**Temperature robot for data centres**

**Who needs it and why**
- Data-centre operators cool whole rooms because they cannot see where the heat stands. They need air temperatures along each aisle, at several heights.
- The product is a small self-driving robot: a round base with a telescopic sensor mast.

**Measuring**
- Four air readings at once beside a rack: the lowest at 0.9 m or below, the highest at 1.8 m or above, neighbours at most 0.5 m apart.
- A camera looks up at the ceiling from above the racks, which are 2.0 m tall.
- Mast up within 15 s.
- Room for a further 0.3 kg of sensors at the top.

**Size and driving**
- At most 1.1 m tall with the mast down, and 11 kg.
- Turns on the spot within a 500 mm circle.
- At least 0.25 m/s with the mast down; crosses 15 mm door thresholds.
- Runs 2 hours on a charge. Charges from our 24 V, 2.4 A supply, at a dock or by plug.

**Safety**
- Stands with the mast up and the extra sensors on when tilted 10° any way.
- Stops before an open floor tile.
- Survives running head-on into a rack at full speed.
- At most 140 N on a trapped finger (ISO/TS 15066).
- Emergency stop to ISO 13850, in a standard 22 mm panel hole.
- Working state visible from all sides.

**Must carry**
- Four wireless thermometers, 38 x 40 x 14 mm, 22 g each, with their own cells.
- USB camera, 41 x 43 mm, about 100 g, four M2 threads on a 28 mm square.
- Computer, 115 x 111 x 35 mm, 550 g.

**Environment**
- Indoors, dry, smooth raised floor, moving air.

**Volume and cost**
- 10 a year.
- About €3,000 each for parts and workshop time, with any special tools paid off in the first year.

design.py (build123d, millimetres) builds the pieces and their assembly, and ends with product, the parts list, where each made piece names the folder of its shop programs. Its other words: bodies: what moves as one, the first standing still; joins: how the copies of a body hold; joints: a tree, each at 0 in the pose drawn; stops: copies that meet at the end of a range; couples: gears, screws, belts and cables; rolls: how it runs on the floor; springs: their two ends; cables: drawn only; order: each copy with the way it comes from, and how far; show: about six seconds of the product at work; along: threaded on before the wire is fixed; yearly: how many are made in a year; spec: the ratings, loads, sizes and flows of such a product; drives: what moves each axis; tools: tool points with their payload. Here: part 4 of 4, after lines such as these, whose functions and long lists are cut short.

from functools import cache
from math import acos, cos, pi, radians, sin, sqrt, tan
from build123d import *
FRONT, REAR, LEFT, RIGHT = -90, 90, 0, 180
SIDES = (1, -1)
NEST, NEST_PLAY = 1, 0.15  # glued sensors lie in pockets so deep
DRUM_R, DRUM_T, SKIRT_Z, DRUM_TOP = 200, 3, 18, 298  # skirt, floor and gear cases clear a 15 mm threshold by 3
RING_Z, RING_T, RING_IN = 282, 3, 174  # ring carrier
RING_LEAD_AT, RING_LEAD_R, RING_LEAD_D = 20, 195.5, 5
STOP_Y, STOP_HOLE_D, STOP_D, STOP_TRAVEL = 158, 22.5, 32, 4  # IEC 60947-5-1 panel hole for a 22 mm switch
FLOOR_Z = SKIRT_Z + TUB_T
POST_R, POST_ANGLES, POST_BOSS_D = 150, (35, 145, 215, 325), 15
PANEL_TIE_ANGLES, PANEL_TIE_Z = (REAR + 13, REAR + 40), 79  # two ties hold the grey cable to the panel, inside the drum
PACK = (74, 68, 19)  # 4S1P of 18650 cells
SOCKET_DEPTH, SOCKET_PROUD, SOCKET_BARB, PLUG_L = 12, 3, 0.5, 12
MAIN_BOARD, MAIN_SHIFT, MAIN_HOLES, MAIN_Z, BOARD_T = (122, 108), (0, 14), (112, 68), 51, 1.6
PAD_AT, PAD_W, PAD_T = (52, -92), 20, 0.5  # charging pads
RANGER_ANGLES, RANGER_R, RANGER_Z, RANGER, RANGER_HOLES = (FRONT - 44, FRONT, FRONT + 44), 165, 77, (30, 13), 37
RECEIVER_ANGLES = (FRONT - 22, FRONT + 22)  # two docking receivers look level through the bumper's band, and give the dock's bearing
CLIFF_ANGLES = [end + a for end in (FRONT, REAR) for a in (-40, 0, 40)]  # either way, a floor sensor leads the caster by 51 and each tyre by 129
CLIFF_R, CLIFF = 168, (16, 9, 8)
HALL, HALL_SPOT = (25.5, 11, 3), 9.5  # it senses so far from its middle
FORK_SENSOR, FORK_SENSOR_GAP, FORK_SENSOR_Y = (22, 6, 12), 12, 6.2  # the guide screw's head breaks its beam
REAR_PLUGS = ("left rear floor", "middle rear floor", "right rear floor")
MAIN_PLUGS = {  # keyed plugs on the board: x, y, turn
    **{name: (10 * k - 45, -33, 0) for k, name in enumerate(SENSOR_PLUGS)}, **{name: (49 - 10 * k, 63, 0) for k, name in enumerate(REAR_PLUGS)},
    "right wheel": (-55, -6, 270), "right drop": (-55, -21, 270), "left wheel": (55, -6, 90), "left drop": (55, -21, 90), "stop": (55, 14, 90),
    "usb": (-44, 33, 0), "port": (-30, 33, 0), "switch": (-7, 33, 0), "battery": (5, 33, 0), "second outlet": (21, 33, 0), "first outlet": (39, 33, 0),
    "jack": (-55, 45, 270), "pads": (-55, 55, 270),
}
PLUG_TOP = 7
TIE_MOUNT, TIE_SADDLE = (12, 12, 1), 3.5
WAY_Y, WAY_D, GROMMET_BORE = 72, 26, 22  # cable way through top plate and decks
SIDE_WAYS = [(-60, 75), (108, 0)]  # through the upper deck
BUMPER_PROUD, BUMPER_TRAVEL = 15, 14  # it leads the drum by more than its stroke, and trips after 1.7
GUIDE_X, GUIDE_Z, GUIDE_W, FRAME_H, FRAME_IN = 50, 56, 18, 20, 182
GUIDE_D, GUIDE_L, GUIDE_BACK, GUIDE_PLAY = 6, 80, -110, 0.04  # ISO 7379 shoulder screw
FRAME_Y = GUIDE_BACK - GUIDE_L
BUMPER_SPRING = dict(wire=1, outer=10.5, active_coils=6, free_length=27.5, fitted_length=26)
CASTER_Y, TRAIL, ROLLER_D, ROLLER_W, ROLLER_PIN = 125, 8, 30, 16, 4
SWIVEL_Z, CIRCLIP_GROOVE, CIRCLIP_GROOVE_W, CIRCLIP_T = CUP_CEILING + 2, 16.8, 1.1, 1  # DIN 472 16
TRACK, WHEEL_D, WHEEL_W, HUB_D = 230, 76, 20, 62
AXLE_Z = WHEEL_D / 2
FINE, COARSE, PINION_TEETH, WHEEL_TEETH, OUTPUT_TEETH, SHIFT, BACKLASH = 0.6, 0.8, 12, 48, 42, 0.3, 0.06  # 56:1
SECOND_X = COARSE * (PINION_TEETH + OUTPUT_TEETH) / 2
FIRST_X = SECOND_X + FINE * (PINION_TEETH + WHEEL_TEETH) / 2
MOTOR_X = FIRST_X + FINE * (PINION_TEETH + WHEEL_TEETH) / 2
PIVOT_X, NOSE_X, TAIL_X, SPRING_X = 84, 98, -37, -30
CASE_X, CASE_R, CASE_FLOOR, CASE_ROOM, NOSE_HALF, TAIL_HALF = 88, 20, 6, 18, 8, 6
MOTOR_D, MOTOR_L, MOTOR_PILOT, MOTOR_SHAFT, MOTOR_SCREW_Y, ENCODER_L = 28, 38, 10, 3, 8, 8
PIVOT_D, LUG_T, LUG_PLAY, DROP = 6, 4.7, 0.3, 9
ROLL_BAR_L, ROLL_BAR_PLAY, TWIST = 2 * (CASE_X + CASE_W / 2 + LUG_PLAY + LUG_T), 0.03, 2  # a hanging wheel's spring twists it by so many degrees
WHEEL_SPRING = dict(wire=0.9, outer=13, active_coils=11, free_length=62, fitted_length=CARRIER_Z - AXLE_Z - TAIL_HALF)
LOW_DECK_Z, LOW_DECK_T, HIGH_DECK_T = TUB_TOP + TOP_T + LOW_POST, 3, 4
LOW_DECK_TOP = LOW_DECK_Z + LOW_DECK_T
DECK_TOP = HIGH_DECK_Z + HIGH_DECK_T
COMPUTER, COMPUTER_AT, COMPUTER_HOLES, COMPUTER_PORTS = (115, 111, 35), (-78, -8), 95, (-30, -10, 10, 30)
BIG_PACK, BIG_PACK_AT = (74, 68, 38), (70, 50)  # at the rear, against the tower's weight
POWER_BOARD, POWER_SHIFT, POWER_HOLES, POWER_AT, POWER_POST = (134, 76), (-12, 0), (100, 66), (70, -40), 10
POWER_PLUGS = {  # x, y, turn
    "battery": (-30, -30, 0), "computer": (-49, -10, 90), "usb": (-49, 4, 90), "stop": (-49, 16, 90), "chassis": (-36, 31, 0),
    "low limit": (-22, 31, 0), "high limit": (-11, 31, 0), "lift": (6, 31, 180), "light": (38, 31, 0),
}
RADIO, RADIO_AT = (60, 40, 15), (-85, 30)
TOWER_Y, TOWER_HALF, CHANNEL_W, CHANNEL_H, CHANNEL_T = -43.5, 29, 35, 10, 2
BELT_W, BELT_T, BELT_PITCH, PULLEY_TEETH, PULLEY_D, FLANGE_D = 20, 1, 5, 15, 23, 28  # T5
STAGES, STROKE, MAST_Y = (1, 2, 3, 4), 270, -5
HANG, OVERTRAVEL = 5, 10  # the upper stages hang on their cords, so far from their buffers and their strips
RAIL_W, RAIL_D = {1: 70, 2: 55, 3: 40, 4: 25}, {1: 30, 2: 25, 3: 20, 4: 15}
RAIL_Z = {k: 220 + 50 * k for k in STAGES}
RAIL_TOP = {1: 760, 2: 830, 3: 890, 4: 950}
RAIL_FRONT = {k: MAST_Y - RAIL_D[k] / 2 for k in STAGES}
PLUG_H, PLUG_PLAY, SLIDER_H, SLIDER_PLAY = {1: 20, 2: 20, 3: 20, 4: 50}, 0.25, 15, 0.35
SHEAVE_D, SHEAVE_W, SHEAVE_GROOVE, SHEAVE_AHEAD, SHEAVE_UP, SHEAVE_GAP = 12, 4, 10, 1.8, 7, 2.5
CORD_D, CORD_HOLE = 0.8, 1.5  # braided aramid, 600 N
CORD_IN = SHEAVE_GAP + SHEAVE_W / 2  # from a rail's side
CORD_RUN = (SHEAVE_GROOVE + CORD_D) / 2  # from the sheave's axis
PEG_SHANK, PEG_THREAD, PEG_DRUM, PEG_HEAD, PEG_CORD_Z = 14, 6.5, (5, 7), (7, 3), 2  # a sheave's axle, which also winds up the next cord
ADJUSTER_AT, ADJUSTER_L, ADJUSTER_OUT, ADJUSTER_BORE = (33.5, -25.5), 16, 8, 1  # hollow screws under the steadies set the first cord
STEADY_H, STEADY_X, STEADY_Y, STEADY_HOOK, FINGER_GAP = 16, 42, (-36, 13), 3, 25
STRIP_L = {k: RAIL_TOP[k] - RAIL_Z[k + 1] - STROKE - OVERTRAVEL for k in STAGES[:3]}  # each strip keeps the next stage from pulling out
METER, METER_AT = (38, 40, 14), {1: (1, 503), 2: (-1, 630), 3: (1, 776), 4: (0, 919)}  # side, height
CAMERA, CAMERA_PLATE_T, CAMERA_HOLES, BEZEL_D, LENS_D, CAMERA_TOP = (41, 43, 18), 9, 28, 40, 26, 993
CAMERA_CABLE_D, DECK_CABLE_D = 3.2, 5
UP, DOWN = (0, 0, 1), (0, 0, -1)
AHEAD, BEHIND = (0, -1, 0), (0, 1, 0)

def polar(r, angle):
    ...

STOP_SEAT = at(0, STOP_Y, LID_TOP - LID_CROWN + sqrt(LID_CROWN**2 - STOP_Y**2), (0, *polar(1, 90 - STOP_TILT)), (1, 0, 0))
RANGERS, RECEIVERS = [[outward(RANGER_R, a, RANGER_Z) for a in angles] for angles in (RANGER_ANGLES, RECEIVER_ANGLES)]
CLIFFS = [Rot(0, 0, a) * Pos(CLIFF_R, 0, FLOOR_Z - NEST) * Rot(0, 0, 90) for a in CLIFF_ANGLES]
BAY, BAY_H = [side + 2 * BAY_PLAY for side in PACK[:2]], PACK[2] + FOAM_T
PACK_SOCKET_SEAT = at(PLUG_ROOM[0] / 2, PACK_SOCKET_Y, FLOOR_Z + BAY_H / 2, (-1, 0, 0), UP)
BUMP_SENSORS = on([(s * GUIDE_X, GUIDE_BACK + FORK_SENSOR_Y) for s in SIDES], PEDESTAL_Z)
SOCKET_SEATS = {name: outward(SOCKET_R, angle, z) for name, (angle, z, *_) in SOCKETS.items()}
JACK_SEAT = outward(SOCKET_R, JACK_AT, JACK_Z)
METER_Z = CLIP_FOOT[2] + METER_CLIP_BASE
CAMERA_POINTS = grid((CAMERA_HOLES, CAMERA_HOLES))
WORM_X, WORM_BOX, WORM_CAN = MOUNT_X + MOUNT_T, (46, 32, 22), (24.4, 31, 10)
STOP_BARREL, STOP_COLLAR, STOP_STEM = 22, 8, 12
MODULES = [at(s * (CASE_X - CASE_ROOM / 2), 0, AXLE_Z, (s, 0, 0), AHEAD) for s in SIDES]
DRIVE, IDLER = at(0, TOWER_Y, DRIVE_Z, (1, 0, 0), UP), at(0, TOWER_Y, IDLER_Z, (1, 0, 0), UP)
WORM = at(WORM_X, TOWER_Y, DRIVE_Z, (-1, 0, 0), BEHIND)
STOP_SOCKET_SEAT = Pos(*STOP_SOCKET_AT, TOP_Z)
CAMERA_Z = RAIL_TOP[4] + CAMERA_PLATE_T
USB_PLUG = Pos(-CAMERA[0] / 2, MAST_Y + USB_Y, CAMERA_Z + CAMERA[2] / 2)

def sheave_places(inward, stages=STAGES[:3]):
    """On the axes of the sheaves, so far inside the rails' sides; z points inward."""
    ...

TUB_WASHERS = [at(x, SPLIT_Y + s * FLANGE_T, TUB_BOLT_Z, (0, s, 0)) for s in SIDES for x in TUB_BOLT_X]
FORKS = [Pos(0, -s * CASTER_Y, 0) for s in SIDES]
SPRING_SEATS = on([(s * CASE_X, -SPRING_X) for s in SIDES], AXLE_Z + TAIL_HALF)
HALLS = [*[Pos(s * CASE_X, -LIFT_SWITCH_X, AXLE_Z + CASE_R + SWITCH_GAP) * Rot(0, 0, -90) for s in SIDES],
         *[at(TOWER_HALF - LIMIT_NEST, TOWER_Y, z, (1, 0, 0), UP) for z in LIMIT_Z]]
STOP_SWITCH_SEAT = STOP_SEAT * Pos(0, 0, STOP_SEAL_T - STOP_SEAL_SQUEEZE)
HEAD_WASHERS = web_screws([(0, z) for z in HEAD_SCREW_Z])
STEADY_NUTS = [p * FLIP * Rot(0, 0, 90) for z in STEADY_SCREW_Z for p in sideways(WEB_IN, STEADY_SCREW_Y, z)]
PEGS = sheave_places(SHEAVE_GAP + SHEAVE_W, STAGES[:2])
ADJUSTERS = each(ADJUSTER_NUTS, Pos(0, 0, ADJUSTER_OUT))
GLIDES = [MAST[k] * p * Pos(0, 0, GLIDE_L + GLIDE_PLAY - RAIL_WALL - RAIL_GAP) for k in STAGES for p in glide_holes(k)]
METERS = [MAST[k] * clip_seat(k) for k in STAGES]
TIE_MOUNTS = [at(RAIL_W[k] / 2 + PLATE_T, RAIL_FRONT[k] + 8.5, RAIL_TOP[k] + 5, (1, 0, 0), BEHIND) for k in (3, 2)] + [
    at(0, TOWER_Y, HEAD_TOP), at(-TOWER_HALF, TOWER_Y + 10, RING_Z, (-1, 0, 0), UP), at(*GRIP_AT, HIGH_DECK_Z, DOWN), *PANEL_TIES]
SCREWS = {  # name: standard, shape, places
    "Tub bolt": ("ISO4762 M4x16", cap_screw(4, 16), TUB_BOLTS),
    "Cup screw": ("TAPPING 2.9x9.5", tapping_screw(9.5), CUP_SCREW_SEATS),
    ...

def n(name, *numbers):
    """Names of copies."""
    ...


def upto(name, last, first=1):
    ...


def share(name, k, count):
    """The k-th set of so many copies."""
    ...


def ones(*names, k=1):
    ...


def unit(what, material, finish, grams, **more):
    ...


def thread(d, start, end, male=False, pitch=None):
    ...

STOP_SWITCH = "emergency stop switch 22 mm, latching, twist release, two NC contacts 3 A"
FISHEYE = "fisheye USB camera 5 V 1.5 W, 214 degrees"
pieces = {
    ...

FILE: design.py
    "Stop switch": unit(STOP_SWITCH, "PA6", "#e8c75a plastic", 22, threads=[thread(STOP_BARREL, (0, 0, 0), (0, 0, -14), True, 1)]),
    "Stop button": unit(STOP_SWITCH, "PA6", "#c8201c plastic", 8),
    "Stop switch seal": unit("rubber sealing washer 22 x 30 x 1.2", "rubber NBR", "black rubber", 0.5),
    "Relay": unit("power relay for boards, coil 5 V 0.2 W, one make contact 5 A at 30 V DC", "PA6", "black plastic", 7),
    "Stop switch ring": unit("ring nut M22 x 1", "PA6", "black plastic", 1.5, threads=[thread(STOP_BARREL, (0, 0, 0), (0, 0, 5), False, 1)]),
    "Camera": unit(FISHEYE, "ABS", "#151517 plastic", 85, threads=[thread(2, (x, y, 0), (x, y, 4)) for x, y in CAMERA_POINTS]),
    "Camera lens": unit(FISHEYE, "glass", "#1d2440 plastic", 12),
    "Camera plug": unit("angled micro-USB plug of the camera cable", "PVC", "white plastic", 3),
    "Thermometer": unit("wireless thermometer with thermistor probe and its own coin cell", "ABS", "white plastic", 22),
    "Tie mount": unit("self-adhesive cable tie mount 12 x 12", "PA6", "white plastic", 0.3),
}

# Bodies, joints and couples

HANDS, ENDS = {1: "left", 2: "right"}, {1: "front", 2: "rear"}
ORDINAL = {1: "First", 2: "Second", 3: "Third", 4: "Fourth"}
X_AXIS = (1, 0, 0)


def module_bodies(k, hand):
    return {
        f"{hand} arm": [*ones("Gear case", "Gear lid", "Pivot pin", "Wheel motor", "Spring spigot", k=k), *share("Case screw", k, 3), *share("Case dowel", k, 2), *share("Gear bush", k, 4),
                        *share("Motor screw", k, 2), *share("Axle outer ring", k, 2), *n("Magnet", 8 + k), *(["Anti-roll bar-1"] if k == 1 else [])],
        f"{hand} wheel": [*ones("Wheel axle", "Output gear", "Wheel hub", "Tyre", "Hub screw", k=k), *share("Axle inner ring", k, 2)],
        f"{hand} second gear": [*n("Second pinion", k), *n("Gear wheel", 2 * k)],
        f"{hand} first gear": [*n("First pinion", k), *n("Gear wheel", 2 * k - 1)],
        f"{hand} rotor": ones("Wheel motor shaft", "Motor pinion", k=k),
    }


def stage_body(k):
    own = [f"{ORDINAL[k]} rail-1", *ones("Clip foot", "Thermometer clip", "Thermometer", k=k), *share("Clip screw", k, 2)]
    if k < 4:
        own += [*n("Stage buffer", k), *upto(f"{ORDINAL[k]} strip", 2), *share("Strip insert", k, 4), *share("Plate screw", k, 4), *share("Glide screw", k, 4)]
        own += [c for name in ("Sheave plate", "Sheave spacer", "Sheave inner ring", "Sheave nut", "Keeper pin") for c in share(name, k, 2)]
    return own + {
        1: [*ones("Carriage", "Belt clamp"), *upto("Clamp screw", 4), *upto("Clamp bar", 2), *upto("Bar screw", 4), *upto("Carriage screw", 2), *n("Magnet", 11), *n("Cord peg", 1, 2)],
        2: [*ones("Second foot", "Wide tie"), *n("Tie screw", 1, 2), *n("Cord peg", 3, 4), *n("Tie mount", 2)],
        3: [*ones("Third foot", "Narrow tie", "Tie mount"), *n("Tie screw", 3, 4), *upto("Sheave screw", 2)],
        4: [*ones("Fourth foot", "Camera plate", "Camera", "Camera lens", "Camera plug"), *upto("Plug screw", 2), *upto("Camera washer", 2), *upto("Camera plate screw", 2), *upto("Camera screw", 4)],
    }[k]


bodies = {
    "base": ["Front tub-1"],
    **{name: own for k, hand in HANDS.items() for name, own in module_bodies(k, hand).items()},
    **{f"{end} caster": [*ones("Caster fork", "Fork insert", "Swivel spacer", "Swivel screw", "Roller pin", k=k), *share("Swivel inner ring", k, 2)] for k, end in ENDS.items()},
    **{f"{end} roller": n("Caster roller", k) for k, end in ENDS.items()},
    "bumper": [*ones("Bumper frame", "Bumper band", "Bumper skin"), *upto("Band screw", 6), *upto("Bumper insert", 2), *upto("Guide screw", 2)],
    "lift shaft": [*ones("Drive shaft", "Drive pulley", "Shaft clip", "Lift motor shaft"), *upto("Set screw", 2), *upto("Shaft inner ring", 2)],
    "idler": ["Idler-1", *upto("Idler outer ring", 2)],
    **{f"stage {k}": stage_body(k) for k in STAGES},
    **{f"sheave {k}": n("Sheave", k) for k in range(1, 7)},
    "stop button": ["Stop button-1"],
}


def joint(name, kind, parent, where, axis, moves=None, **more):
    return {"name": name, "type": kind, "on": parent, "moves": moves or name, "at": tuple(where), "axis": tuple(axis), **more}


def module_joints(hand, s):
    """The right arm drops with the left one, and leaves it only as far as the anti-roll bar twists."""
    arm = f"{hand} arm"
    parent, more = ("base", dict(range=[0, DROP])) if s > 0 else ("left arm", dict(range=[0, TWIST], flexes="Anti-roll bar-1"))
    return [joint(arm, "hinge", parent, (s * CASE_X, -PIVOT_X, AXLE_Z), (-1, 0, 0), lifted=True, **more),
            joint(f"{hand} wheel", "hinge", arm, (s * TRACK / 2, 0, AXLE_Z), X_AXIS),
            *[joint(f"{hand} {name}", "hinge", arm, (s * CASE_X, -x, AXLE_Z), X_AXIS) for name, x in (("second gear", SECOND_X), ("first gear", FIRST_X), ("rotor", MOTOR_X))]]


joints = [
    *module_joints("left", 1), *module_joints("right", -1),
    *[joint(f"{end} caster", "hinge", "base", FORKS[k - 1].position + (0, 0, SWIVEL_Z), UP) for k, end in ENDS.items()],
    *[joint(f"{end} roller", "hinge", f"{end} caster", FORKS[k - 1].position + (0, TRAIL, ROLLER_D / 2), X_AXIS) for k, end in ENDS.items()],
    joint("bumper", "slide", "base", (0, GUIDE_BACK, GUIDE_Z), BEHIND, range=[0, BUMPER_TRAVEL]),
    joint("lift", "slide", "base", (0, MAST_Y, RAIL_Z[1]), UP, "stage 1", range=[0, STROKE]),
    *[joint(f"stage {k}", "slide", f"stage {k - 1}", (0, MAST_Y, RAIL_Z[k]), UP, range=[-HANG, STROKE + OVERTRAVEL]) for k in STAGES[1:]],
    joint("lift shaft", "hinge", "base", DRIVE.position, X_AXIS),
    joint("idler", "hinge", "base", IDLER.position, X_AXIS),
    *[joint(f"sheave {k + 1}", "hinge", f"stage {k // 2 + 1}", p.position, X_AXIS) for k, p in enumerate(sheave_places(CORD_IN))],
    joint("stop button", "slide", "base", STOP_SEAT.position, STOP_SEAT.z_axis.direction, range=[-STOP_TRAVEL, 0], holds_by=["Stop button-1", "Stop switch-1"]),
]

couples = [
    *[{"follows": f"{hand} {fast}", "drive": f"{hand} {slow}", "ratio": -count / PINION_TEETH, "between": [f"{pinion}-{k}", wheel]}
      for k, hand in HANDS.items() for fast, slow, count, pinion, wheel in (
          ("second gear", "wheel", OUTPUT_TEETH, "Second pinion", f"Output gear-{k}"),
          ("first gear", "second gear", WHEEL_TEETH, "First pinion", f"Gear wheel-{2 * k}"),
          ("rotor", "first gear", WHEEL_TEETH, "Motor pinion", f"Gear wheel-{2 * k - 1}"))],
    {"follows": "lift shaft", "drive": "lift", "ratio": 360 / (PULLEY_TEETH * BELT_PITCH), "between": ["Drive pulley-1", "Belt clamp-1"], "belt": "Belt-1"},
    {"follows": "idler", "drive": "lift shaft", "between": ["Idler-1", "Drive pulley-1"], "belt": "Belt-1"},
    *[{"follows": f"stage {k}", "drive": "lift" if k == 2 else f"stage {k - 1}", "ratio": 1, "cable": True} for k in STAGES[1:]],
]

stops = [
    *[{"joint": f"{hand} arm", "at": angle, "between": ones("Gear case", "Wheel carrier", k=k)} for k, hand, angle in ((1, "left", 0), (1, "left", DROP), (2, "right", 0))],
    {"joint": "bumper", "at": 0, "between": ["Guide screw-1", "Guide bush-3"]},
    {"joint": "bumper", "at": BUMPER_TRAVEL, "between": ["Bumper frame-1", "Front tub-1"]},
    {"joint": "lift", "at": 0, "between": ["Carriage-1", "Tower buffer-1"]},
    {"joint": "lift", "at": STROKE, "between": ["Carriage-1", "Tower buffer-2"]},
    *[{"joint": f"stage {k}", "at": -HANG, "between": [f"{ORDINAL[k]} foot-1", f"Stage buffer-{k - 1}"]} for k in STAGES[1:]],
    *[{"joint": f"stage {k}", "at": STROKE + OVERTRAVEL, "between": [f"{ORDINAL[k]} foot-1", f"{ORDINAL[k - 1]} strip-1"]} for k in STAGES[1:]],
]


def joined(how, *pairs):
    """Each pair is (copies, what they are joined to)."""
    return [[copy, host, how] for guests, host in pairs for copy in guests]


def module_joins(k):
    case, lid, axle = ones("Gear case", "Gear lid", "Wheel axle", k=k)
    bushes, outer = share("Gear bush", k, 4), share("Axle outer ring", k, 2)
    return [*joined("press", ([*bushes[:2], outer[0], *share("Case dowel", k, 2), f"Pivot pin-{k}", f"Magnet-{8 + k}"], case), ([*bushes[2:], outer[1]], lid),
                    ([*share("Axle inner ring", k, 2), f"Output gear-{k}"], axle), (n("Motor pinion", k), f"Wheel motor shaft-{k}"),
                    (n("Gear wheel", 2 * k - 1), f"First pinion-{k}"), (n("Gear wheel", 2 * k), f"Second pinion-{k}"),
                    (share("Swivel outer ring", k, 2), f"Caster cup-{k}"), (n("Fork insert", k), f"Caster fork-{k}"),
                    (n("Shaft outer ring", k), f"Cheek-{k}")),
            *joined("glue", (n("Tyre", k), f"Wheel hub-{k}"), (n("Hall switch", k), f"Wheel carrier-{k}"), (n("Roller pin", k), f"Caster fork-{k}"),
                    (n("Tower buffer", 2 * k - 1), f"Cheek-{k}"), (n("Tower buffer", 2 * k), f"End stop-{k}"))]


joins = [
    *module_joins(1), *module_joins(2),
    *joined("press", (upto("Bay insert", 2), "Battery bay-1"), (upto("Bumper insert", 2), "Bumper frame-1"),
            *[(share("Strip insert", 2 * k - 2 + side, 2), f"{ORDINAL[k]} strip-{side}") for k in STAGES[:3] for side in HANDS],
            ([*n("Deck nut", 1, 2), *upto("Board post", 4)], "Lower deck-1"), ([*upto("Deck nut", 8, 3), *upto("Foot nut", 4)], "Upper deck-1"), (upto("Foot dowel", 2), "Mast foot-1"),
            (upto("Pivot pin", 2), "Anti-roll bar-1"), (upto("Shaft inner ring", 2), "Drive shaft-1"), (n("Magnet", 11), "Carriage-1"), (n("Camera plug"), "Camera-1"),
            (n("Battery plug"), "Battery socket-1"), (n("Stop plug"), "Stop socket-1"), (n("USB plug"), "USB socket-1"), (n("Outlet plug"), "Power outlet-2"),
            *[(n("Keeper pin", k), f"Sheave plate-{k}") for k in range(1, 7)]),
    *joined("glue", ([*upto("Floor sensor", 3), *upto("Charging pad", 2), *upto("Bump sensor", 2), *upto("Guide bush", 4), "Battery bay-1"], "Front tub-1"),
            (upto("Floor sensor", 6, 4), "Rear tub-1"), (n("Battery foam"), "Battery bay-1"), (n("Bumper skin"), "Bumper band-1"),
            (n("Nose cover"), "Top plate-1"), (n("Oval window"), "Nose cover-1"), (n("Battery foam", 2), "Battery strap-1"),
            (n("Radio receiver"), "Upper deck-1"), (n("Hall switch", 3, 4), "Left tower rail-1"), (upto("Idler outer ring", 2), "Idler-1"),
            ([*ones("Seam strap", "Ring ledge", "Ring carrier", "Light strip", "Diffuser"), *upto("Drum bracket", 4)], "Drum-1"), ([*upto("Magnet", 4), "Ring ledge-1"], "Ring carrier-1"),
            ([*upto("Magnet", 8, 5), "Lid-1"], "Lid ring-1"),
            *[(n("Clip foot", k), f"{ORDINAL[k]} rail-1") for k in STAGES],
            *[(n("Tie mount", k), host) for k, host in enumerate(("Sheave plate-5", "Sheave plate-3", "Belt head-1", "Right tower rail-1", "Upper deck-1", "Rear panel-1", "Rear panel-1"), 1)]),
    *joined("snap", *[(n("Thermometer", k), f"Thermometer clip-{k}") for k in STAGES], ([*upto("Power outlet", 2), *ones("Expansion port", "USB socket", "Main switch")], "Rear panel-1"),
            (n("Battery socket"), "Battery bay-1"), (n("Stop socket"), "Top plate-1")),
    *joined("magnet", *[(n("Magnet", k + 4), f"Magnet-{k}") for k in range(1, 5)]),
    *joined("glue", (n("Relay", 1, 2), "Main board-1"), (n("Relay", 3, 4), "Power board-1")),  # soldered
]

# Order of assembly

def put(names, way=UP, travel=40):
    return {"put": names, "from": tuple(way), "travel": travel}


def group(name, steps, way=UP, travel=60):
    return [{"group": name, "steps": steps}, put([f"@{name}"], way, travel)]


def along_axes(name, places, numbers=None, travel=25):
    """Steps that bring copies in along their own axes, those of one direction together."""
    ways = {}
    for k in numbers or range(1, len(places) + 1):
        ways.setdefault(tuple(round(v, 4) + 0 for v in places[k - 1].z_axis.direction), []).extend(n(name, k))
    return [put(names, way, travel) for way, names in ways.items()]


def drive_in(name, *numbers):
    standard, _, places = SCREWS[name]
    return along_axes(name, places, numbers, float(standard.rpartition("x")[2]) + 4)


def rings(where, k):
    return ones(f"{where} outer ring", f"{where} inner ring", k=k)


def caster_steps(k):
    fork = [{"put": n("Caster fork", k)}, put(n("Fork insert", k)), put(n("Caster roller", k), DOWN), put(n("Roller pin", k), X_AXIS), put(n("Swivel spacer", k))]
    cup = [{"put": n("Caster cup", k)}, put(rings("Swivel", 2 * k), DOWN), put(rings("Swivel", 2 * k - 1), DOWN), put(n("Swivel circlip", k), DOWN),
           *group(f"fork {k}", fork, DOWN), *drive_in("Swivel screw", k)]
    return group(f"caster {k}", cup)


def module_steps(k):
    out, back = (SIDES[k - 1], 0, 0), (-SIDES[k - 1], 0, 0)
    bushes = share("Gear bush", k, 4)
    geared = lambda shaft, wheel: group(f"{shaft.lower()} {k}", [{"put": n(shaft, k)}, put([wheel], back)], out)
    return [
        {"put": n("Gear case", k)}, put(bushes[:2], out), put(share("Case dowel", k, 2), out), put(rings("Axle", 2 * k - 1), out),
        *group(f"motor {k}", [{"put": ones("Wheel motor", "Wheel motor shaft", k=k)}, put(n("Motor pinion", k), out)], back), *drive_in("Motor screw", 2 * k - 1, 2 * k),
        *geared("First pinion", f"Gear wheel-{2 * k - 1}"), *geared("Second pinion", f"Gear wheel-{2 * k}"), *geared("Wheel axle", f"Output gear-{k}"),
        *group(f"lid {k}", [{"put": n("Gear lid", k)}, put(bushes[2:], back), put(rings("Axle", 2 * k), back)], out), *drive_in("Case screw", *range(3 * k - 2, 3 * k + 1)),
        *group(f"wheel {k}", [{"put": n("Wheel hub", k)}, put(n("Tyre", k), back)], out), *drive_in("Hub screw", k),
        *drive_in("Spring spigot", k), put(n("Magnet", 8 + k)), put(n("Wheel spring", k)),
        *group(f"carrier {k}", [{"put": n("Wheel carrier", k)}, put(n("Hall switch", k), DOWN)]),
    ]


def stage_steps(k):
    """A stage with its foot, built on the bench."""
    foot = [{"put": ["Carriage-1" if k == 1 else f"{ORDINAL[k]} foot-1"]}] + ([put(n("Stage buffer", k))] if k < 4 else [])
    fixing = {1: [put(n("Magnet", 11), X_AXIS), *drive_in("Carriage screw")], 2: [put(["Wide tie-1"], BEHIND), *drive_in("Tie screw", 1, 2)],
              3: [put(["Narrow tie-1"], BEHIND), *drive_in("Tie screw", 3, 4)], 4: drive_in("Plug screw")}[k]
    return [*foot, put([f"{ORDINAL[k]} rail-1"], UP, 60), *fixing]


def sheave_steps(k):
    """Strips, sheaves and glides of a stage, once the next one is in it with its cord threaded through its foot."""
    steps = []
    for number, s in zip((2 * k - 1, 2 * k), SIDES):
        inside, strip = (-s, 0, 0), n(f"{ORDINAL[k]} strip", number - 2 * k + 2)
        steps += group(f"strip {number}", [{"put": strip}, put(share("Strip insert", number, 2), (s, 0, 0), 10)], UP, STRIP_L[k] + 5)
        axle = [put(n("Cord peg", number), inside)] if k < 3 else drive_in("Sheave screw", number - 4)
        steps += group(f"sheave {number}", [{"put": n("Sheave plate", number)}, put(n("Keeper pin", number), inside), put(n("Sheave spacer", number), inside),
                                            put(ones("Sheave", "Sheave inner ring", k=number), inside), *axle, put(n("Sheave nut", number), (s, 0, 0))], (s, 0, 0), 20)
    numbers = range(4 * k - 3, 4 * k + 1)
    return steps + drive_in("Plate screw", *numbers) + along_axes("Glide screw", GLIDES, numbers, 8)


def pair(name, travel=30):
    """Two copies that come in from the left and from the right."""
    return [put(n(name, k), (s, 0, 0), travel) for k, s in zip(HANDS, SIDES)]


order = [
    {"put": ["Front tub-1"]}, put(["Rear tub-1"], BEHIND), *along_axes("Large washer", TUB_WASHERS, travel=5), *drive_in("Tub bolt"), put(upto("Tub nut", 4), AHEAD, 8.5),
    *[{"put": n("Floor sensor", k), "path": [(0, 0, 2 * NEST), (*polar(-10, a), 0)]} for k, a in enumerate(CLIFF_ANGLES, 1)], put(upto("Charging pad", 2), DOWN),
    *caster_steps(1), *caster_steps(2), *drive_in("Cup screw"), put(upto("Skid", 4), DOWN), *drive_in("Skid screw"),
    *[put(n("Range sensor", k), (*polar(-1, a), 0), 12) for k, a in enumerate(RANGER_ANGLES, 1)],
    *[put(n("Docking receiver", k), (*polar(-1, a), 0), 12) for k, a in enumerate(RECEIVER_ANGLES, 1)], *drive_in("Sensor screw"),
    put(n("Guide bush", 1, 2), AHEAD), put(n("Guide bush", 3, 4), BEHIND, 25), put(upto("Bumper spring", 2), AHEAD),
    *group("bumper", [{"put": ["Bumper frame-1"]}, put(upto("Bumper insert", 2), BEHIND, 15), *group("fascia", [{"put": ["Bumper band-1"]}, put(["Bumper skin-1"], AHEAD)], AHEAD), *drive_in("Band screw")], AHEAD),
    put(upto("Bump sensor", 2)), put(upto("Guide screw", 2), BEHIND, GUIDE_L + 15),
    *group("axle", [*module_steps(1), put(["Anti-roll bar-1"], (-1, 0, 0), 45), put(n("Pivot pin", 1), DOWN, 20),
                    *group("right module", module_steps(2), (-1, 0, 0), 45), put(n("Pivot pin", 2), DOWN, 20)], UP, 100), *drive_in("Carrier screw"),

    *group("bay", [{"put": ["Battery bay-1"]}, put(upto("Bay insert", 2), DOWN), put(["Battery foam-1"], DOWN), {"put": ["Battery socket-1"], "path": [(-14, 0, 0), (0, 0, -30)]}], UP, 70),
    {"put": ["Battery plug-1"], "path": [(-7, 0, 0), (0, 0, -30)]}, put(["Chassis battery-1"], DOWN), put(["Battery cover-1"], DOWN), *drive_in("Cover screw"),
    *group("main board", [{"put": ["Main board-1"]}, put(n("Relay", 1, 2))], UP, 50), *drive_in("Main board screw"),
    *group("panel", [{"put": ["Rear panel-1"]}, *[put([copy], seat.z_axis.direction) for copy, seat in zip(
        [*upto("Power outlet", 2), *ones("Expansion port", "USB socket", "Main switch", "Charging jack")], [*SOCKET_SEATS.values(), JACK_SEAT])], put(["Jack nut-1"], -JACK_SEAT.z_axis.direction),
        *along_axes("Tie mount", TIE_MOUNTS, (6, 7))], UP, 70),
    *drive_in("Panel screw"),
    *group("top", [{"put": ["Top plate-1"]}, put(["Lower grommet-1"]), put(["Nose cover-1"]), put(["Oval window-1"]), put(["Stop socket-1"])]),
    put(upto("Short standoff", 4)), put(upto("Chassis screw", 4), DOWN, 85), *drive_in("Deck stud"),
    *group("lower deck", [{"put": ["Lower deck-1"]}, put(n("Deck nut", 1, 2), DOWN), put(upto("Board post", 4), DOWN), put(["Lower grommet-2"]), put(["Computer-1"]), *drive_in("Computer screw"),
                          put(["Deck battery-1"]), *group("strap", [{"put": ["Battery strap-1"]}, put(["Battery foam-2"], DOWN, 50)]), *drive_in("Strap screw"),
                          *group("power board", [{"put": ["Power board-1"]}, put(n("Relay", 3, 4))], UP, 40), *drive_in("Power board screw")]),
    put(upto("Long standoff", 4)),
    *group("upper deck", [{"put": ["Upper deck-1"]}, put([*upto("Deck nut", 8, 3), *upto("Foot nut", 4)], DOWN), put(upto("Upper grommet", 3)), put(n("Tie mount", 5), DOWN), put(["Radio receiver-1"])]), *drive_in("Deck screw"),
    *group("lift drive", [{"put": ["Mast foot-1"]}, put(upto("Foot dowel", 2)), put(upto("Cheek", 2)), *drive_in("Cheek screw"), put(n("Tower buffer", 1, 3)),
                          put(rings("Shaft", 2), (-1, 0, 0)), put(["Drive pulley-1"], UP, 70),
                          # The coupling's bearing is pressed onto the bare shaft by its inner ring. The two then go in under a cup that bears on the coupling
                          # and the outer ring together, against an anvil behind both rings of the far bearing, so that no force passes through the balls.
                          *group("drive shaft", [{"put": ["Drive shaft-1"]}, put(rings("Shaft", 1), (-1, 0, 0), 70)], X_AXIS, 70), put(["Shaft clip-1"], UP, 15),
                          *drive_in("Set screw", 1)]), *drive_in("Foot screw"),
    *group("lift motor", [{"put": ["Motor bracket-1"]}, put(ones("Lift motor", "Lift motor shaft"), X_AXIS), *drive_in("Lift motor screw")], X_AXIS, 20), *drive_in("Mount screw"), *drive_in("Set screw", 2),
    put(ones("Left tower rail", "Right tower rail"), UP, 60), *drive_in("Tower screw"), put(n("Hall switch", 3, 4), X_AXIS),
    *group("mast", [*stage_steps(1), *[step for k in STAGES[1:] for step in (*group(f"stage {k}", stage_steps(k), UP, 500), *sheave_steps(k - 1))]], UP, 520),
    *[step for k in HANDS for step in group(f"end stop {k}", [{"put": n("End stop", k)}, put(n("Tower buffer", 2 * k), DOWN)], UP, 220)], *drive_in("End stop screw"),
    *pair("Mast steady"), *drive_in("Steady screw"), *along_axes("Steady nut", STEADY_NUTS, travel=10),
    *[step for k in HANDS for step in group(f"adjuster {k}", [{"put": n("Cord adjuster", k)}, put(n("Adjuster nut", k))], DOWN, 12)],
    *group("head", [{"put": ["Belt head-1"]},
                    *group("idler", [{"put": ["Idler-1"]}, put(rings("Idler", 1), X_AXIS), put(["Inner sleeve-1"], (-1, 0, 0)), put(rings("Idler", 2), (-1, 0, 0))], AHEAD),
                    put(upto("Outer sleeve", 2), AHEAD), put(n("Large washer", 9), X_AXIS), put(n("Large washer", 10), (-1, 0, 0)), *drive_in("Idler axle"),
                    put(["Idler nut-1"], X_AXIS, 12), put(n("Tie mount", 3))], UP, 40),
    {"put": upto("Head spacer", 2), "path": [(0, 0, 23), (0, -40, 0)]}, *along_axes("Washer", HEAD_WASHERS), *drive_in("Head screw"),
    put(["Belt clamp-1"], AHEAD, 50), {"put": ["Belt-1"], "in_place": "threaded"}, put(upto("Clamp screw", 4), AHEAD, 50),
    put(["Clamp bar-1"], DOWN, 14), put(["Clamp bar-2"], UP, 14), put(upto("Bar screw", 4), AHEAD, 50), put(n("Tie mount", 4), (-1, 0, 0)),
    put([*upto("Cross bar", 2), *n("Brace", 2, 4)], AHEAD), put(n("Brace", 1, 3, 5), AHEAD), *drive_in("Node screw"), put(n("Washer", 5, 6), AHEAD), *drive_in("Cross bar screw"),
    *group("drum", [{"put": ["Drum-1"]}, put(["Seam strap-1"], X_AXIS), *[put(n("Drum bracket", k), (*polar(-1, a), 0)) for k, a in enumerate(POST_ANGLES, 1)],
                    put(["Ring ledge-1"]), put(["Ring carrier-1"]), put(upto("Magnet", 4)), put(["Light strip-1"]), put(["Diffuser-1"])], UP, 950),
    put(upto("Large washer", 14, 11), UP, 20), *drive_in("Bracket screw"),
    *group("lid", [{"put": ["Lid-1"]}, put(["Stop switch seal-1"], STOP_SEAT.z_axis.direction), put(ones("Stop switch", "Stop button"), STOP_SEAT.z_axis.direction, 50), put(["Stop switch ring-1"], -STOP_SEAT.z_axis.direction),
                   put(["Lid ring-1"], DOWN), put(upto("Magnet", 8, 5), DOWN)], UP, 700),
    {"put": ["Stop plug-1"], "path": [(0, 0, 8), (0, 80, 0)]}, put(["USB plug-1"], SOCKET_SEATS["usb"].z_axis.direction), put(["Outlet plug-1"], SOCKET_SEATS["second outlet"].z_axis.direction),
    *[step for k in STAGES for step in group(f"clip {k}", [{"put": n("Clip foot", k)}, put(n("Thermometer clip", k), BEHIND), *drive_in("Clip screw", 2 * k - 1, 2 * k)], BEHIND)],
    put(upto("Thermometer", 4), BEHIND), put(n("Tie mount", 1, 2), X_AXIS),
    *group("camera", [{"put": ["Camera plate-1"]}, put(ones("Camera", "Camera lens")), *drive_in("Camera screw")]), *pair("Camera washer"), *drive_in("Camera plate screw"), put(["Camera plug-1"], (-1, 0, 0)),
]

# Cables and cords

def course(way):
    """Body, point and heading along a way, which lists bodies, each followed by the points that it carries; it begins on the base."""
    body, stations = "base", []
    for item in way:
        if isinstance(item, str):
            body = item
        else:
            stations.append((body, Vector(item)))
    legs = [(b - a).normalized() for (_, a), (_, b) in zip(stations, stations[1:])]
    return [(body, p, (before + after).normalized()) for (body, p), before, after in zip(stations, [legs[0], *legs], [*legs, legs[-1]])]


def cable(d, finish, *way):
    return {"d": d, "finish": finish, "through": [[body, tuple(p), tuple(heading)] for body, p, heading in course(way)]}


def wires(d, colours, *way):
    """Single cores that run side by side."""
    stations, across = [], Vector(1, 0.3, 0.1)
    for body, p, heading in course(way):
        across = (across - heading * across.dot(heading)).normalized()
        stations.append((body, p, heading, across))
    return [{"d": d, "finish": f"{colour} plastic", "through": [[body, tuple(p + across * d * (k - (len(colours) - 1) / 2)), tuple(heading)] for body, p, heading, across in stations]}
            for k, colour in enumerate(colours)]


def spot(place, *points):
    """Points given in a place's own frame."""
    return [(place * Pos(*p)).position for p in points]


def main_plug(name, rise=7):
    """The way down into a plug of the main board."""
    return spot(Pos(*MAIN_PLUGS[name][:2], MAIN_Z + BOARD_T + PLUG_TOP), (0, 0, rise), (0, 0, 0))


def power_plug(name, rise=10):
    return spot(Pos(*POWER_AT, LOW_DECK_Z + POWER_POST + BOARD_T + PLUG_TOP) * Pos(*POWER_PLUGS[name][:2]), (0, 0, rise), (0, 0, 0))


def side_way(x, y):
    """Down through the grommet over the power board."""
    return spot(Pos(*SIDE_WAYS[1], DECK_TOP), (x, y, 6), (x, y, -HIGH_DECK_T - 3))


def computer_port(k):
    return spot(Pos(*COMPUTER_AT, LOW_DECK_TOP + 12) * Pos(COMPUTER_PORTS[k], COMPUTER[1] / 2), (0, 9, 0), (0, -2, 0))


def behind(seat, depth=SOCKET_DEPTH, x=0):
    """The way from the back of a socket."""
    return spot(seat, (x, 0, -depth), (x, 0, -depth - 10))


def from_plug(seat, x=0):
    """The way from the back of the plug in a socket."""
    return spot(seat, (x, 0, SOCKET_PROUD + PLUG_L), (x, 0, SOCKET_PROUD + PLUG_L + 6))


def side_leads(k, s):
    hand, i = HANDS[k], 1 + s
    return [
        *wires(1.3, MOTOR, f"{hand} arm", *spot(MODULES[k - 1], (MOTOR_X, 0, -CASE_FLOOR - MOTOR_L - ENCODER_L), (MOTOR_X, 0, -CASE_FLOOR - MOTOR_L - ENCODER_L - 4)),
              "base", (s * 11, -58, 50), (s * 22, -52, 65), (s * 46, -16, 76), *main_plug(f"{hand} wheel")),
        *wires(0.9, SIGNAL, *spot(BUMP_SENSORS[k - 1], (0, FORK_SENSOR[1] / 2, 2), (0, FORK_SENSOR[1] / 2 + 10, 1)), (s * 46, -76, 54), (s * 27, -44, 72), *main_plug(f"{hand} bumper")),
        *wires(0.9, SIGNAL, *spot(HALLS[k - 1], (-HALL[0] / 2, 0, 1.5), (-HALL[0] / 2 - 4, 0, 1.2)), (s * 80, -16, 62), (s * 68, -17, 63.5), (s * 59, -20, 72), *main_plug(f"{hand} drop")),
        *wires(0.9, SIGNAL, *spot(CLIFFS[i], (0, 0, CLIFF[2]), (0, 0, CLIFF[2] + 5)), (s * 92, -124, 46), (s * 68, -120, 62), (s * 56, -98, 70), (s * 46, -44, 73), *main_plug(f"{hand} floor")),
        *wires(0.9, SIGNAL, *spot(RANGERS[i], (0, 0, -5), (0, 0, -11)), (s * 88, -92, 80), (s * 38, -44, 76), *main_plug(f"{hand} range")),
        *wires(0.9, SIGNAL, *spot(RECEIVERS[2 - k], (0, 0, -5), (0, 0, -13)), (s * 34, -90, 78), (s * 16, -44, 75), *main_plug(f"{hand} dock")),
        cable(1.5, {1: "red plastic", 2: "black plastic"}[k], (s * PAD_AT[0], PAD_AT[1], SKIRT_Z), (s * PAD_AT[0], PAD_AT[1], 30), (s * 38, PAD_AT[1], 50), (s * 26 - 8, -66, 76), (-36, -4, 81), (-50, 44, 78), *main_plug("pads")),
    ]


def cord_side(k, s):
    """From the cord's end below the sheave of stage k, over that sheave, and down inside the rail through the next stage's foot."""
    x, y, z = s * (RAIL_W[k] / 2 - CORD_IN), RAIL_FRONT[k] - SHEAVE_AHEAD, RAIL_TOP[k] + SHEAVE_UP
    if k == 1:
        end = [("base", p) for p in spot(ADJUSTERS[SIDES.index(s)], (0, 0, 3), (0, 0, -ADJUSTER_L), (0, 0, -ADJUSTER_OUT - STEADY_H))]
    else:
        peg = PEGS[2 * k - 4 + SIDES.index(s)].position
        end = [(f"stage {k - 1}", peg + (-s * (PEG_CORD_Z + CORD_D * turn / 8), *polar((PEG_DRUM[0] + CORD_D) / 2, 180 - 45 * turn))) for turn in range(25)]
    over = [(x, y + dy, z + dz) for dy, dz in [(-CORD_RUN, -5), *[polar(CORD_RUN, a) for a in range(180, -1, -45)], (CORD_RUN, -5)]]
    under = [(x - s * inward, y + CORD_RUN, RAIL_Z[k + 1] - down) for inward, down in ((0, 0), (0, SLIDER_H - 1), (1, SLIDER_H + 1), (4, SLIDER_H + CORD_D))]
    return [*end, *[(f"stage {k}", p) for p in over], *[(f"stage {k + 1}", p) for p in under]]


def cord(k):
    """Lifts stage k + 1: one length, from the left side under that stage's foot to the right."""
    return cable(CORD_D, "#d9c96a rubber", *[item for station in cord_side(k, 1) + cord_side(k, -1)[::-1] for item in station])


def through_tie(k, d=CAMERA_CABLE_D):
    return spot(TIE_MOUNTS[k - 1], (0, 0, TIE_SADDLE + d / 2))[0]


def tie(k, body, d=CAMERA_CABLE_D):
    """A cable tie through its mount and round the cable."""
    half = [(0, 3, 1.6), (0, 4.2, 3), (0, d / 2 + 0.3, TIE_SADDLE + 0.8 * d)]
    return cable(1, "red plastic", body, *spot(TIE_MOUNTS[k - 1], (0, 0.2, 1.6), *half, (0, 0, TIE_SADDLE + d + 0.5), *[(0, -y, z) for _, y, z in half[::-1]], (0, -0.2, 1.6)))


PAIR, STOP_PAIR, SIGNAL, PACK_LEAD = ("red", "black"), ("yellow", "yellow"), ("red", "white", "black"), ("red", "yellow", "black")  # yellow: the thermistor
MOTOR, OUTLET = ("red", "black", "orange", "grey", "green", "blue"), ("red", "orange", "black", "black")
BLACK_LEAD, GREY_LEAD = "black rubber", "#b4b6b4 rubber"
PROBES = {  # the way of each thermistor's lead over its thermometer's face
    1: [(-2, 14, 7), (12, 8, 4), (14, -6, 4), (2, -14, 4), (-12, -16, 5), (-26, -20, 8)],
    2: [(-12, 4, 8), (-6, -11, 4), (6, -18, 3), (15, -9, 4), (12, 10, 4)],
    3: [(-6, 8, 12), (14, -12, 7)],
    4: [(-22, 13, 13), (-36, 6, 13)],
}

# Rails
#   Chassis 14.4 V, 5 A: chassis battery, resettable fuse of 5 A on the main board, main switch. It also feeds both outlets, by plugs of 10 A and tracks of 3 mm.
#   Wheels 14.4 V, 3.9 A peak, for a second on a threshold: from the chassis rail through relays K1 and K2 of the main board, in series, whose coils both run through the stop switch's first contact.
#   Deck 14.4 V, 4 A: deck battery and a resettable fuse of 5 A on the power board; the grey cable switches it on with the chassis. It feeds the computer (10 W).
#   Lift 14.4 V, 0.94 A peak: from the deck rail through relays K1 and K2 of the power board, in series, whose coils both run through the stop switch's second contact.
#   5 V, 0.5 A: a converter on each board, for its controller, relay coils, encoders and sensors. 3.3 V, 10 mA: from it, for the gyroscope.
#   12 V, 0.5 A: a converter on the power board, for the light strip.
#   Charge 24 V, 2.4 A: dock pads or jack, a diode each and a resettable fuse of 3 A; the grey cable takes it on to the deck.
#     An LT3652HV on each board charges its pack to 16.7 V, at 1 A (chassis) and 2 A (deck). It ends the charge by its timer, and stops it by the pack's thermistor.
# Drivers and inputs
#     With the lower limit switch made (mast down) the robot runs at 0.3 m/s and brakes at 1.5 m/s2: with 20 ms to react it stops in 36 mm, short of the floor sensors' lead of 51.
#     With the mast up, in reverse, or when a range sensor sees something, it runs at 0.1 m/s and brakes at 0.5 m/s2: it stops in 12 mm, within the bumper's stroke.
#   Lift motor: a DRV8871 on the power board, limited to 0.94 A (110 N) upward. Downward a transistor drops the limit to 0.32 A (37 N; 84 with the weight of the stages and the spare sensors),
#     of the 140 that ISO/TS 15066 allows on a finger. Its encoder shares the six-core lead; at a stall the controller backs the lift off by 30 mm and cuts the bridge.
#   All three are 12 V motors: the controllers measure the packs and hold the bridges' duty to 12 V.
#   Range, floor, bumper and wheel-drop sensors and the docking receivers: three-core leads to the main board's controller, which also reads the volts on pads and jack;
#     the three rear floor sensors reach it through an ADS1015.
#   Limit switches: three-core leads to the power board's controller. Light strip: a MOSFET on the power board.
#   Stop switch: one pair to each board, through the plug on the top plate. Each controller holds its relays off after a stop until it is told to start again.
#     It then reads that the line between K1 and K2 is dead, closes K1, reads that the motors' line is still dead, and closes K2. A live line means a welded contact, and both stay off.
#   Camera, radio receiver and both boards: USB to the computer. The thermometers have their own cells and send by radio.
cables = [
    *side_leads(1, 1), *side_leads(2, -1),
    *wires(0.9, SIGNAL, *spot(CLIFFS[1], (0, 0, CLIFF[2]), (0, 0, CLIFF[2] + 14)), (-4, -148, 60), (-5, -110, 68), (-5, -44, 72), *main_plug("middle floor")),
    *wires(0.9, SIGNAL, *spot(RANGERS[1], (0, 0, -5), (0, 0, -15)), (5, -44, 75), *main_plug("middle range")),
    *[core for k, way in enumerate((((98, 118, 40), (66, 84, 58)), ((14, 160, 42), (36, 132, 50), (39, 84, 66)), ((-96, 114, 38), (-44, 84, 52), (-18, 74, 66), (18, 65, 71))))
      for core in wires(0.9, SIGNAL, *spot(CLIFFS[3 + k], (0, 0, CLIFF[2]), (0, 0, CLIFF[2] + 5)), *way, *main_plug(REAR_PLUGS[k]))],
    *wires(1.8, PACK_LEAD, (-16, PACK[1] / 2, FLOOR_Z + BAY_H / 2), (-14, 38, FLOOR_Z + BAY_H / 2), *from_plug(PACK_SOCKET_SEAT)[::-1]),
    *wires(1.8, PACK_LEAD, *behind(PACK_SOCKET_SEAT), (58, 44, 38), (68, 44, 50), (62, 44, 70), (40, 44, 82), (14, 40, 82), *main_plug("battery")),
    *wires(1.8, PAIR, *behind(SOCKET_SEATS["switch"], 17), (-84, 94, 64), (-40, 56, 82), (-13, 37, 78), *main_plug("switch")),
    *wires(1.8, PAIR[::-1], *behind(JACK_SEAT, 13), (-104, 90, 54), (-80, 70, 68), (-62, 50, 74), *main_plug("jack")),
    cable(3, BLACK_LEAD, *behind(SOCKET_SEATS["usb"], 15), (-46, 45, 74), *main_plug("usb")),
    cable(3, GREY_LEAD, *behind(SOCKET_SEATS["port"], 9), (-38, 100, 64), (-31, 45, 72), *main_plug("port")),
    *wires(1.8, OUTLET, *behind(SOCKET_SEATS["second outlet"]), (8, 110, 66), (20, 46, 77), *main_plug("second outlet")),
    *wires(1.8, OUTLET, *behind(SOCKET_SEATS["first outlet"]), (39, 46, 77), *main_plug("first outlet")),
    # The deck's cable leaves its plug upward, and is tied along the panel's top edge, inside the drum
    cable(DECK_CABLE_D, GREY_LEAD, *spot(SOCKET_SEATS["second outlet"], (0, 6, 10), (1, 10, 10), (14, 17, 8)), through_tie(6, DECK_CABLE_D), (*polar(184, REAR + 26), PANEL_TIE_Z), through_tie(7, DECK_CABLE_D),
          *[(*polar(r, a), z) for r, a, z in ((185, 138, 85), (181, 141, 104), (166, 134, 126))], (-70, 120, 136), (-20, 108, 142), (16, 50, 154), (27, 22, 157), through_tie(5, DECK_CABLE_D), (29, 2, 157), *power_plug("chassis", 14)),
    cable(3.5, GREY_LEAD, *spot(SOCKET_SEATS["usb"], (0, 5, 14), (0, 16, 15)), *[(*polar(r, a), z) for r, a, z in ((187, 122, 96), (156, 126, 118))], (-106, 78, 120), *computer_port(0)),
    cable(3, BLACK_LEAD, *spot(Pos(*RADIO_AT, DECK_TOP + 7), (15, RADIO[1] / 2, 0), (15, RADIO[1] / 2 + 6, 0)), (-68, 72, 170), (-80, 74, 136), *computer_port(1)),
    cable(3, BLACK_LEAD, *power_plug("usb")[::-1], (4, -22, 148), (-8, 40, 140), (-24, 70, 134), (-44, 70, 121), *computer_port(3)),
    *wires(1.8, PAIR, *power_plug("computer")[::-1], (6, -42, 144), (-6, -6, 130), *spot(Pos(*COMPUTER_AT, LOW_DECK_TOP + 12), (COMPUTER[0] / 2 + 6, 28, 0), (COMPUTER[0] / 2, 28, 0))),
    *wires(1.8, PACK_LEAD, *spot(Pos(*BIG_PACK_AT, LOW_DECK_TOP + 30), (-28, -BIG_PACK[1] / 2, 0), (-28, -BIG_PACK[1] / 2 - 5, 0)), (41, -2, 154), (40, -54, 150), *power_plug("battery")),
    *wires(1.3, MOTOR, *spot(WORM, (WORM_BOX[0] - 15 + WORM_CAN[1] + WORM_CAN[2], 0, -12.5), (WORM_BOX[0] - 9 + WORM_CAN[1] + WORM_CAN[2], 0, -12.5)), (82, 38, 196), (102, 14, 190), *side_way(-3, 2), (88, -6, 150), *power_plug("lift")),
    *wires(0.9, SIGNAL, *spot(HALLS[2], (-HALL[0] / 2, 0, 1.5), (-HALL[0] / 2 - 3, 0, 2.5)), (42, -40, 226), (84, -20, 218), *side_way(-2, -6), (66, -14, 154), *power_plug("low limit")),
    *wires(0.9, SIGNAL, *spot(HALLS[3], (-HALL[0] / 2, 0, 1.5), (-HALL[0] / 2 - 12, 0, 1.5)), (31.5, -33, 400), (31.5, -33, 320), (32.5, -33, 275), (44, -30, 238), (86, -16, 224), *side_way(3, -5), (76, -18, 150),
          *power_plug("high limit")),
    *wires(1.2, PAIR, *spot(Rot(0, 0, RING_LEAD_AT), (RING_LEAD_R, 7, RING_Z + 8), (RING_LEAD_R, 1.5, RING_Z + 6), (RING_LEAD_R, 0, RING_Z + 2), (RING_LEAD_R - 1, 0, RING_Z - 10)),
          (160, 44, 215), (120, 8, 194), *side_way(6, 2), *power_plug("light")),
    # The stop switch's lead hangs slack behind the decks, and comes away with the lid
    *[core for s in SIDES for core in wires(1.2, STOP_PAIR, *spot(STOP_SWITCH_SEAT, (4 * s, 0, -36), (4 * s, 0, -46)), (30 + 2 * s, 146, 225), (84 + 2 * s, 134, 190), (84 + 2 * s, 134, 150),
                                            (44 + 2 * s, 135, 134), *from_plug(STOP_SOCKET_SEAT, 2 * s)[::-1])],
    *wires(1.2, STOP_PAIR, *behind(STOP_SOCKET_SEAT, x=2), (46, 110, 66), (54, 60, 76), (55, 22, 76), *main_plug("stop")),
    *wires(1.2, STOP_PAIR, *behind(STOP_SOCKET_SEAT, x=-2), (18, 112, 72), (6, 82, 76), (4, WAY_Y, 88), (4, WAY_Y, 112), (5, 64, 132), (6, 44, 146), (12, -12, 146), *power_plug("stop")),
    # The camera's cable is tied fast at each mount, and hangs in three loops that pay out as the stages rise; the last is 630 long, for ties that end 560 apart
    cable(CAMERA_CABLE_D, BLACK_LEAD, "stage 4", *spot(USB_PLUG, (-4, 0, -14), (-5, 0, -28)), (-42, 2, 906), (-67, 24, 862), (-80, 55, 802), (-57, 65, 762), (-18, 65, 762), (35, 52, 768), (64, 34, 808),
          "stage 3", (56, 14, 866), through_tie(1), (36, -28, 884), (30, -64, 858), (12, -96, 794), (-9, -97, 739), (-44, -61, 692),
          "stage 2", (-62, -5, 678), (-43, 53, 698), (-4, 66, 730), (34, 44, 776), (42, 16, 816), through_tie(2), (52, -16, 806), (89, 14, 752), (136, 48, 681), (166, 52, 634), (167, 17, 629),
          "base", (136, -45, 670), (104, -89, 715), (71, -114, 765), (43, -75, 804), (22, TOWER_Y, 815), through_tie(3), (-22, TOWER_Y, 814),
          (-35, -43, 785), (-37, -44, 700), (-33, -33, 560), (-35, -33, 320), through_tie(4),
          (-44, -12, 232), (-50, 50, 205), (-55, 78, 168), (-62, 76, 134), *computer_port(2)),
    # A tie round the top rail takes that cable's pull off its plug
    cable(1, "red plastic", "stage 4", *[(x, MAST_Y + y, RAIL_TOP[4] - 3.5) for x, y in (
        (0, -8.3), (11, -8.3), (14.8, -5.5), (14.8, 5.5), (11, 8.3), (-10, 8.3), (-24, 10.4), (-27.2, 8), (-25, 5), (-15.4, -5.5), (-11, -8.3), (-1, -8.3))]),
    tie(1, "stage 3"), tie(2, "stage 2"), tie(3, "base"), tie(4, "base"), *[tie(k, "base", DECK_CABLE_D) for k in (5, 6, 7)],
    # Thermistor probes
    *[core for k in STAGES for core in wires(0.8, ("grey", "grey"), f"stage {k}", *spot(METERS[k - 1] * Pos(0, 0, METER_Z + METER[2]), (-13, 14.5, 6), (-13, 14.5, 9), *PROBES[k]))],
    *[cord(k) for k in STAGES[:3]],
]

WHEEL_SPEED, LIFT_SPEED = 490, 25

product = {
    "name": "Data-centre temperature robot with a telescopic sensor mast",
    "yearly": 10,
    "pieces": pieces,
    "bodies": bodies,
    "joins": joins,
    "joints": joints,
    "stops": stops,
    "couples": couples,
    "springs": [*[{"copy": f"Wheel spring-{k}", "from": [f"{hand} arm", p.position], "to": ["base", p.position + (0, 0, WHEEL_SPRING["fitted_length"])]} for (k, hand), p in zip(HANDS.items(), SPRING_SEATS)],
                *[{"copy": f"Bumper spring-{k}", "from": ["bumper", (s * GUIDE_X, FRAME_Y, GUIDE_Z)], "to": ["base", (s * GUIDE_X, FRAME_Y + BUMPER_SPRING["fitted_length"], GUIDE_Z)]} for k, s in zip(HANDS, SIDES)]],
    "rolls": {"along": AHEAD, "wheels": [*[[f"{hand} wheel", f"Tyre-{k}"] for k, hand in HANDS.items()], *[[f"{end} roller", f"Caster roller-{k}"] for k, end in ENDS.items()]]},
    "drives": [*[{"joint": f"{hand} wheel", "by": ones("Wheel motor", "Wheel motor shaft", k=k), "rated": 0.3, "peak": 1.5, "speed": WHEEL_SPEED, "brake": False} for k, hand in HANDS.items()],
               {"joint": "lift", "by": ones("Lift motor", "Lift motor shaft"), "rated": 50, "peak": 110, "speed": LIFT_SPEED, "brake": True}],  # there is no separate brake, the worm locks itself
    "tools": [{"on": "Camera plate-1", "at": (0, MAST_Y, CAMERA_Z), "payload_kg": 0.3}],
    "cables": cables,
    "order": order,
    "show": [{"move": {"roll": 400}, "seconds": 1.5}, {"move": {"lift": STROKE}, "seconds": 2}, {"light": True, "seconds": 0.5}, {"move": {"lift": 0}, "seconds": 1.5}, {"move": {"roll": 0}, "seconds": 1.5}],
    "spec": {"grams": 9500, "size": [2 * DRUM_R, 2 * DRUM_R + BUMPER_PROUD, CAMERA_TOP], "volts": 14.4, "watts": 25, "run_hours": 2},
}
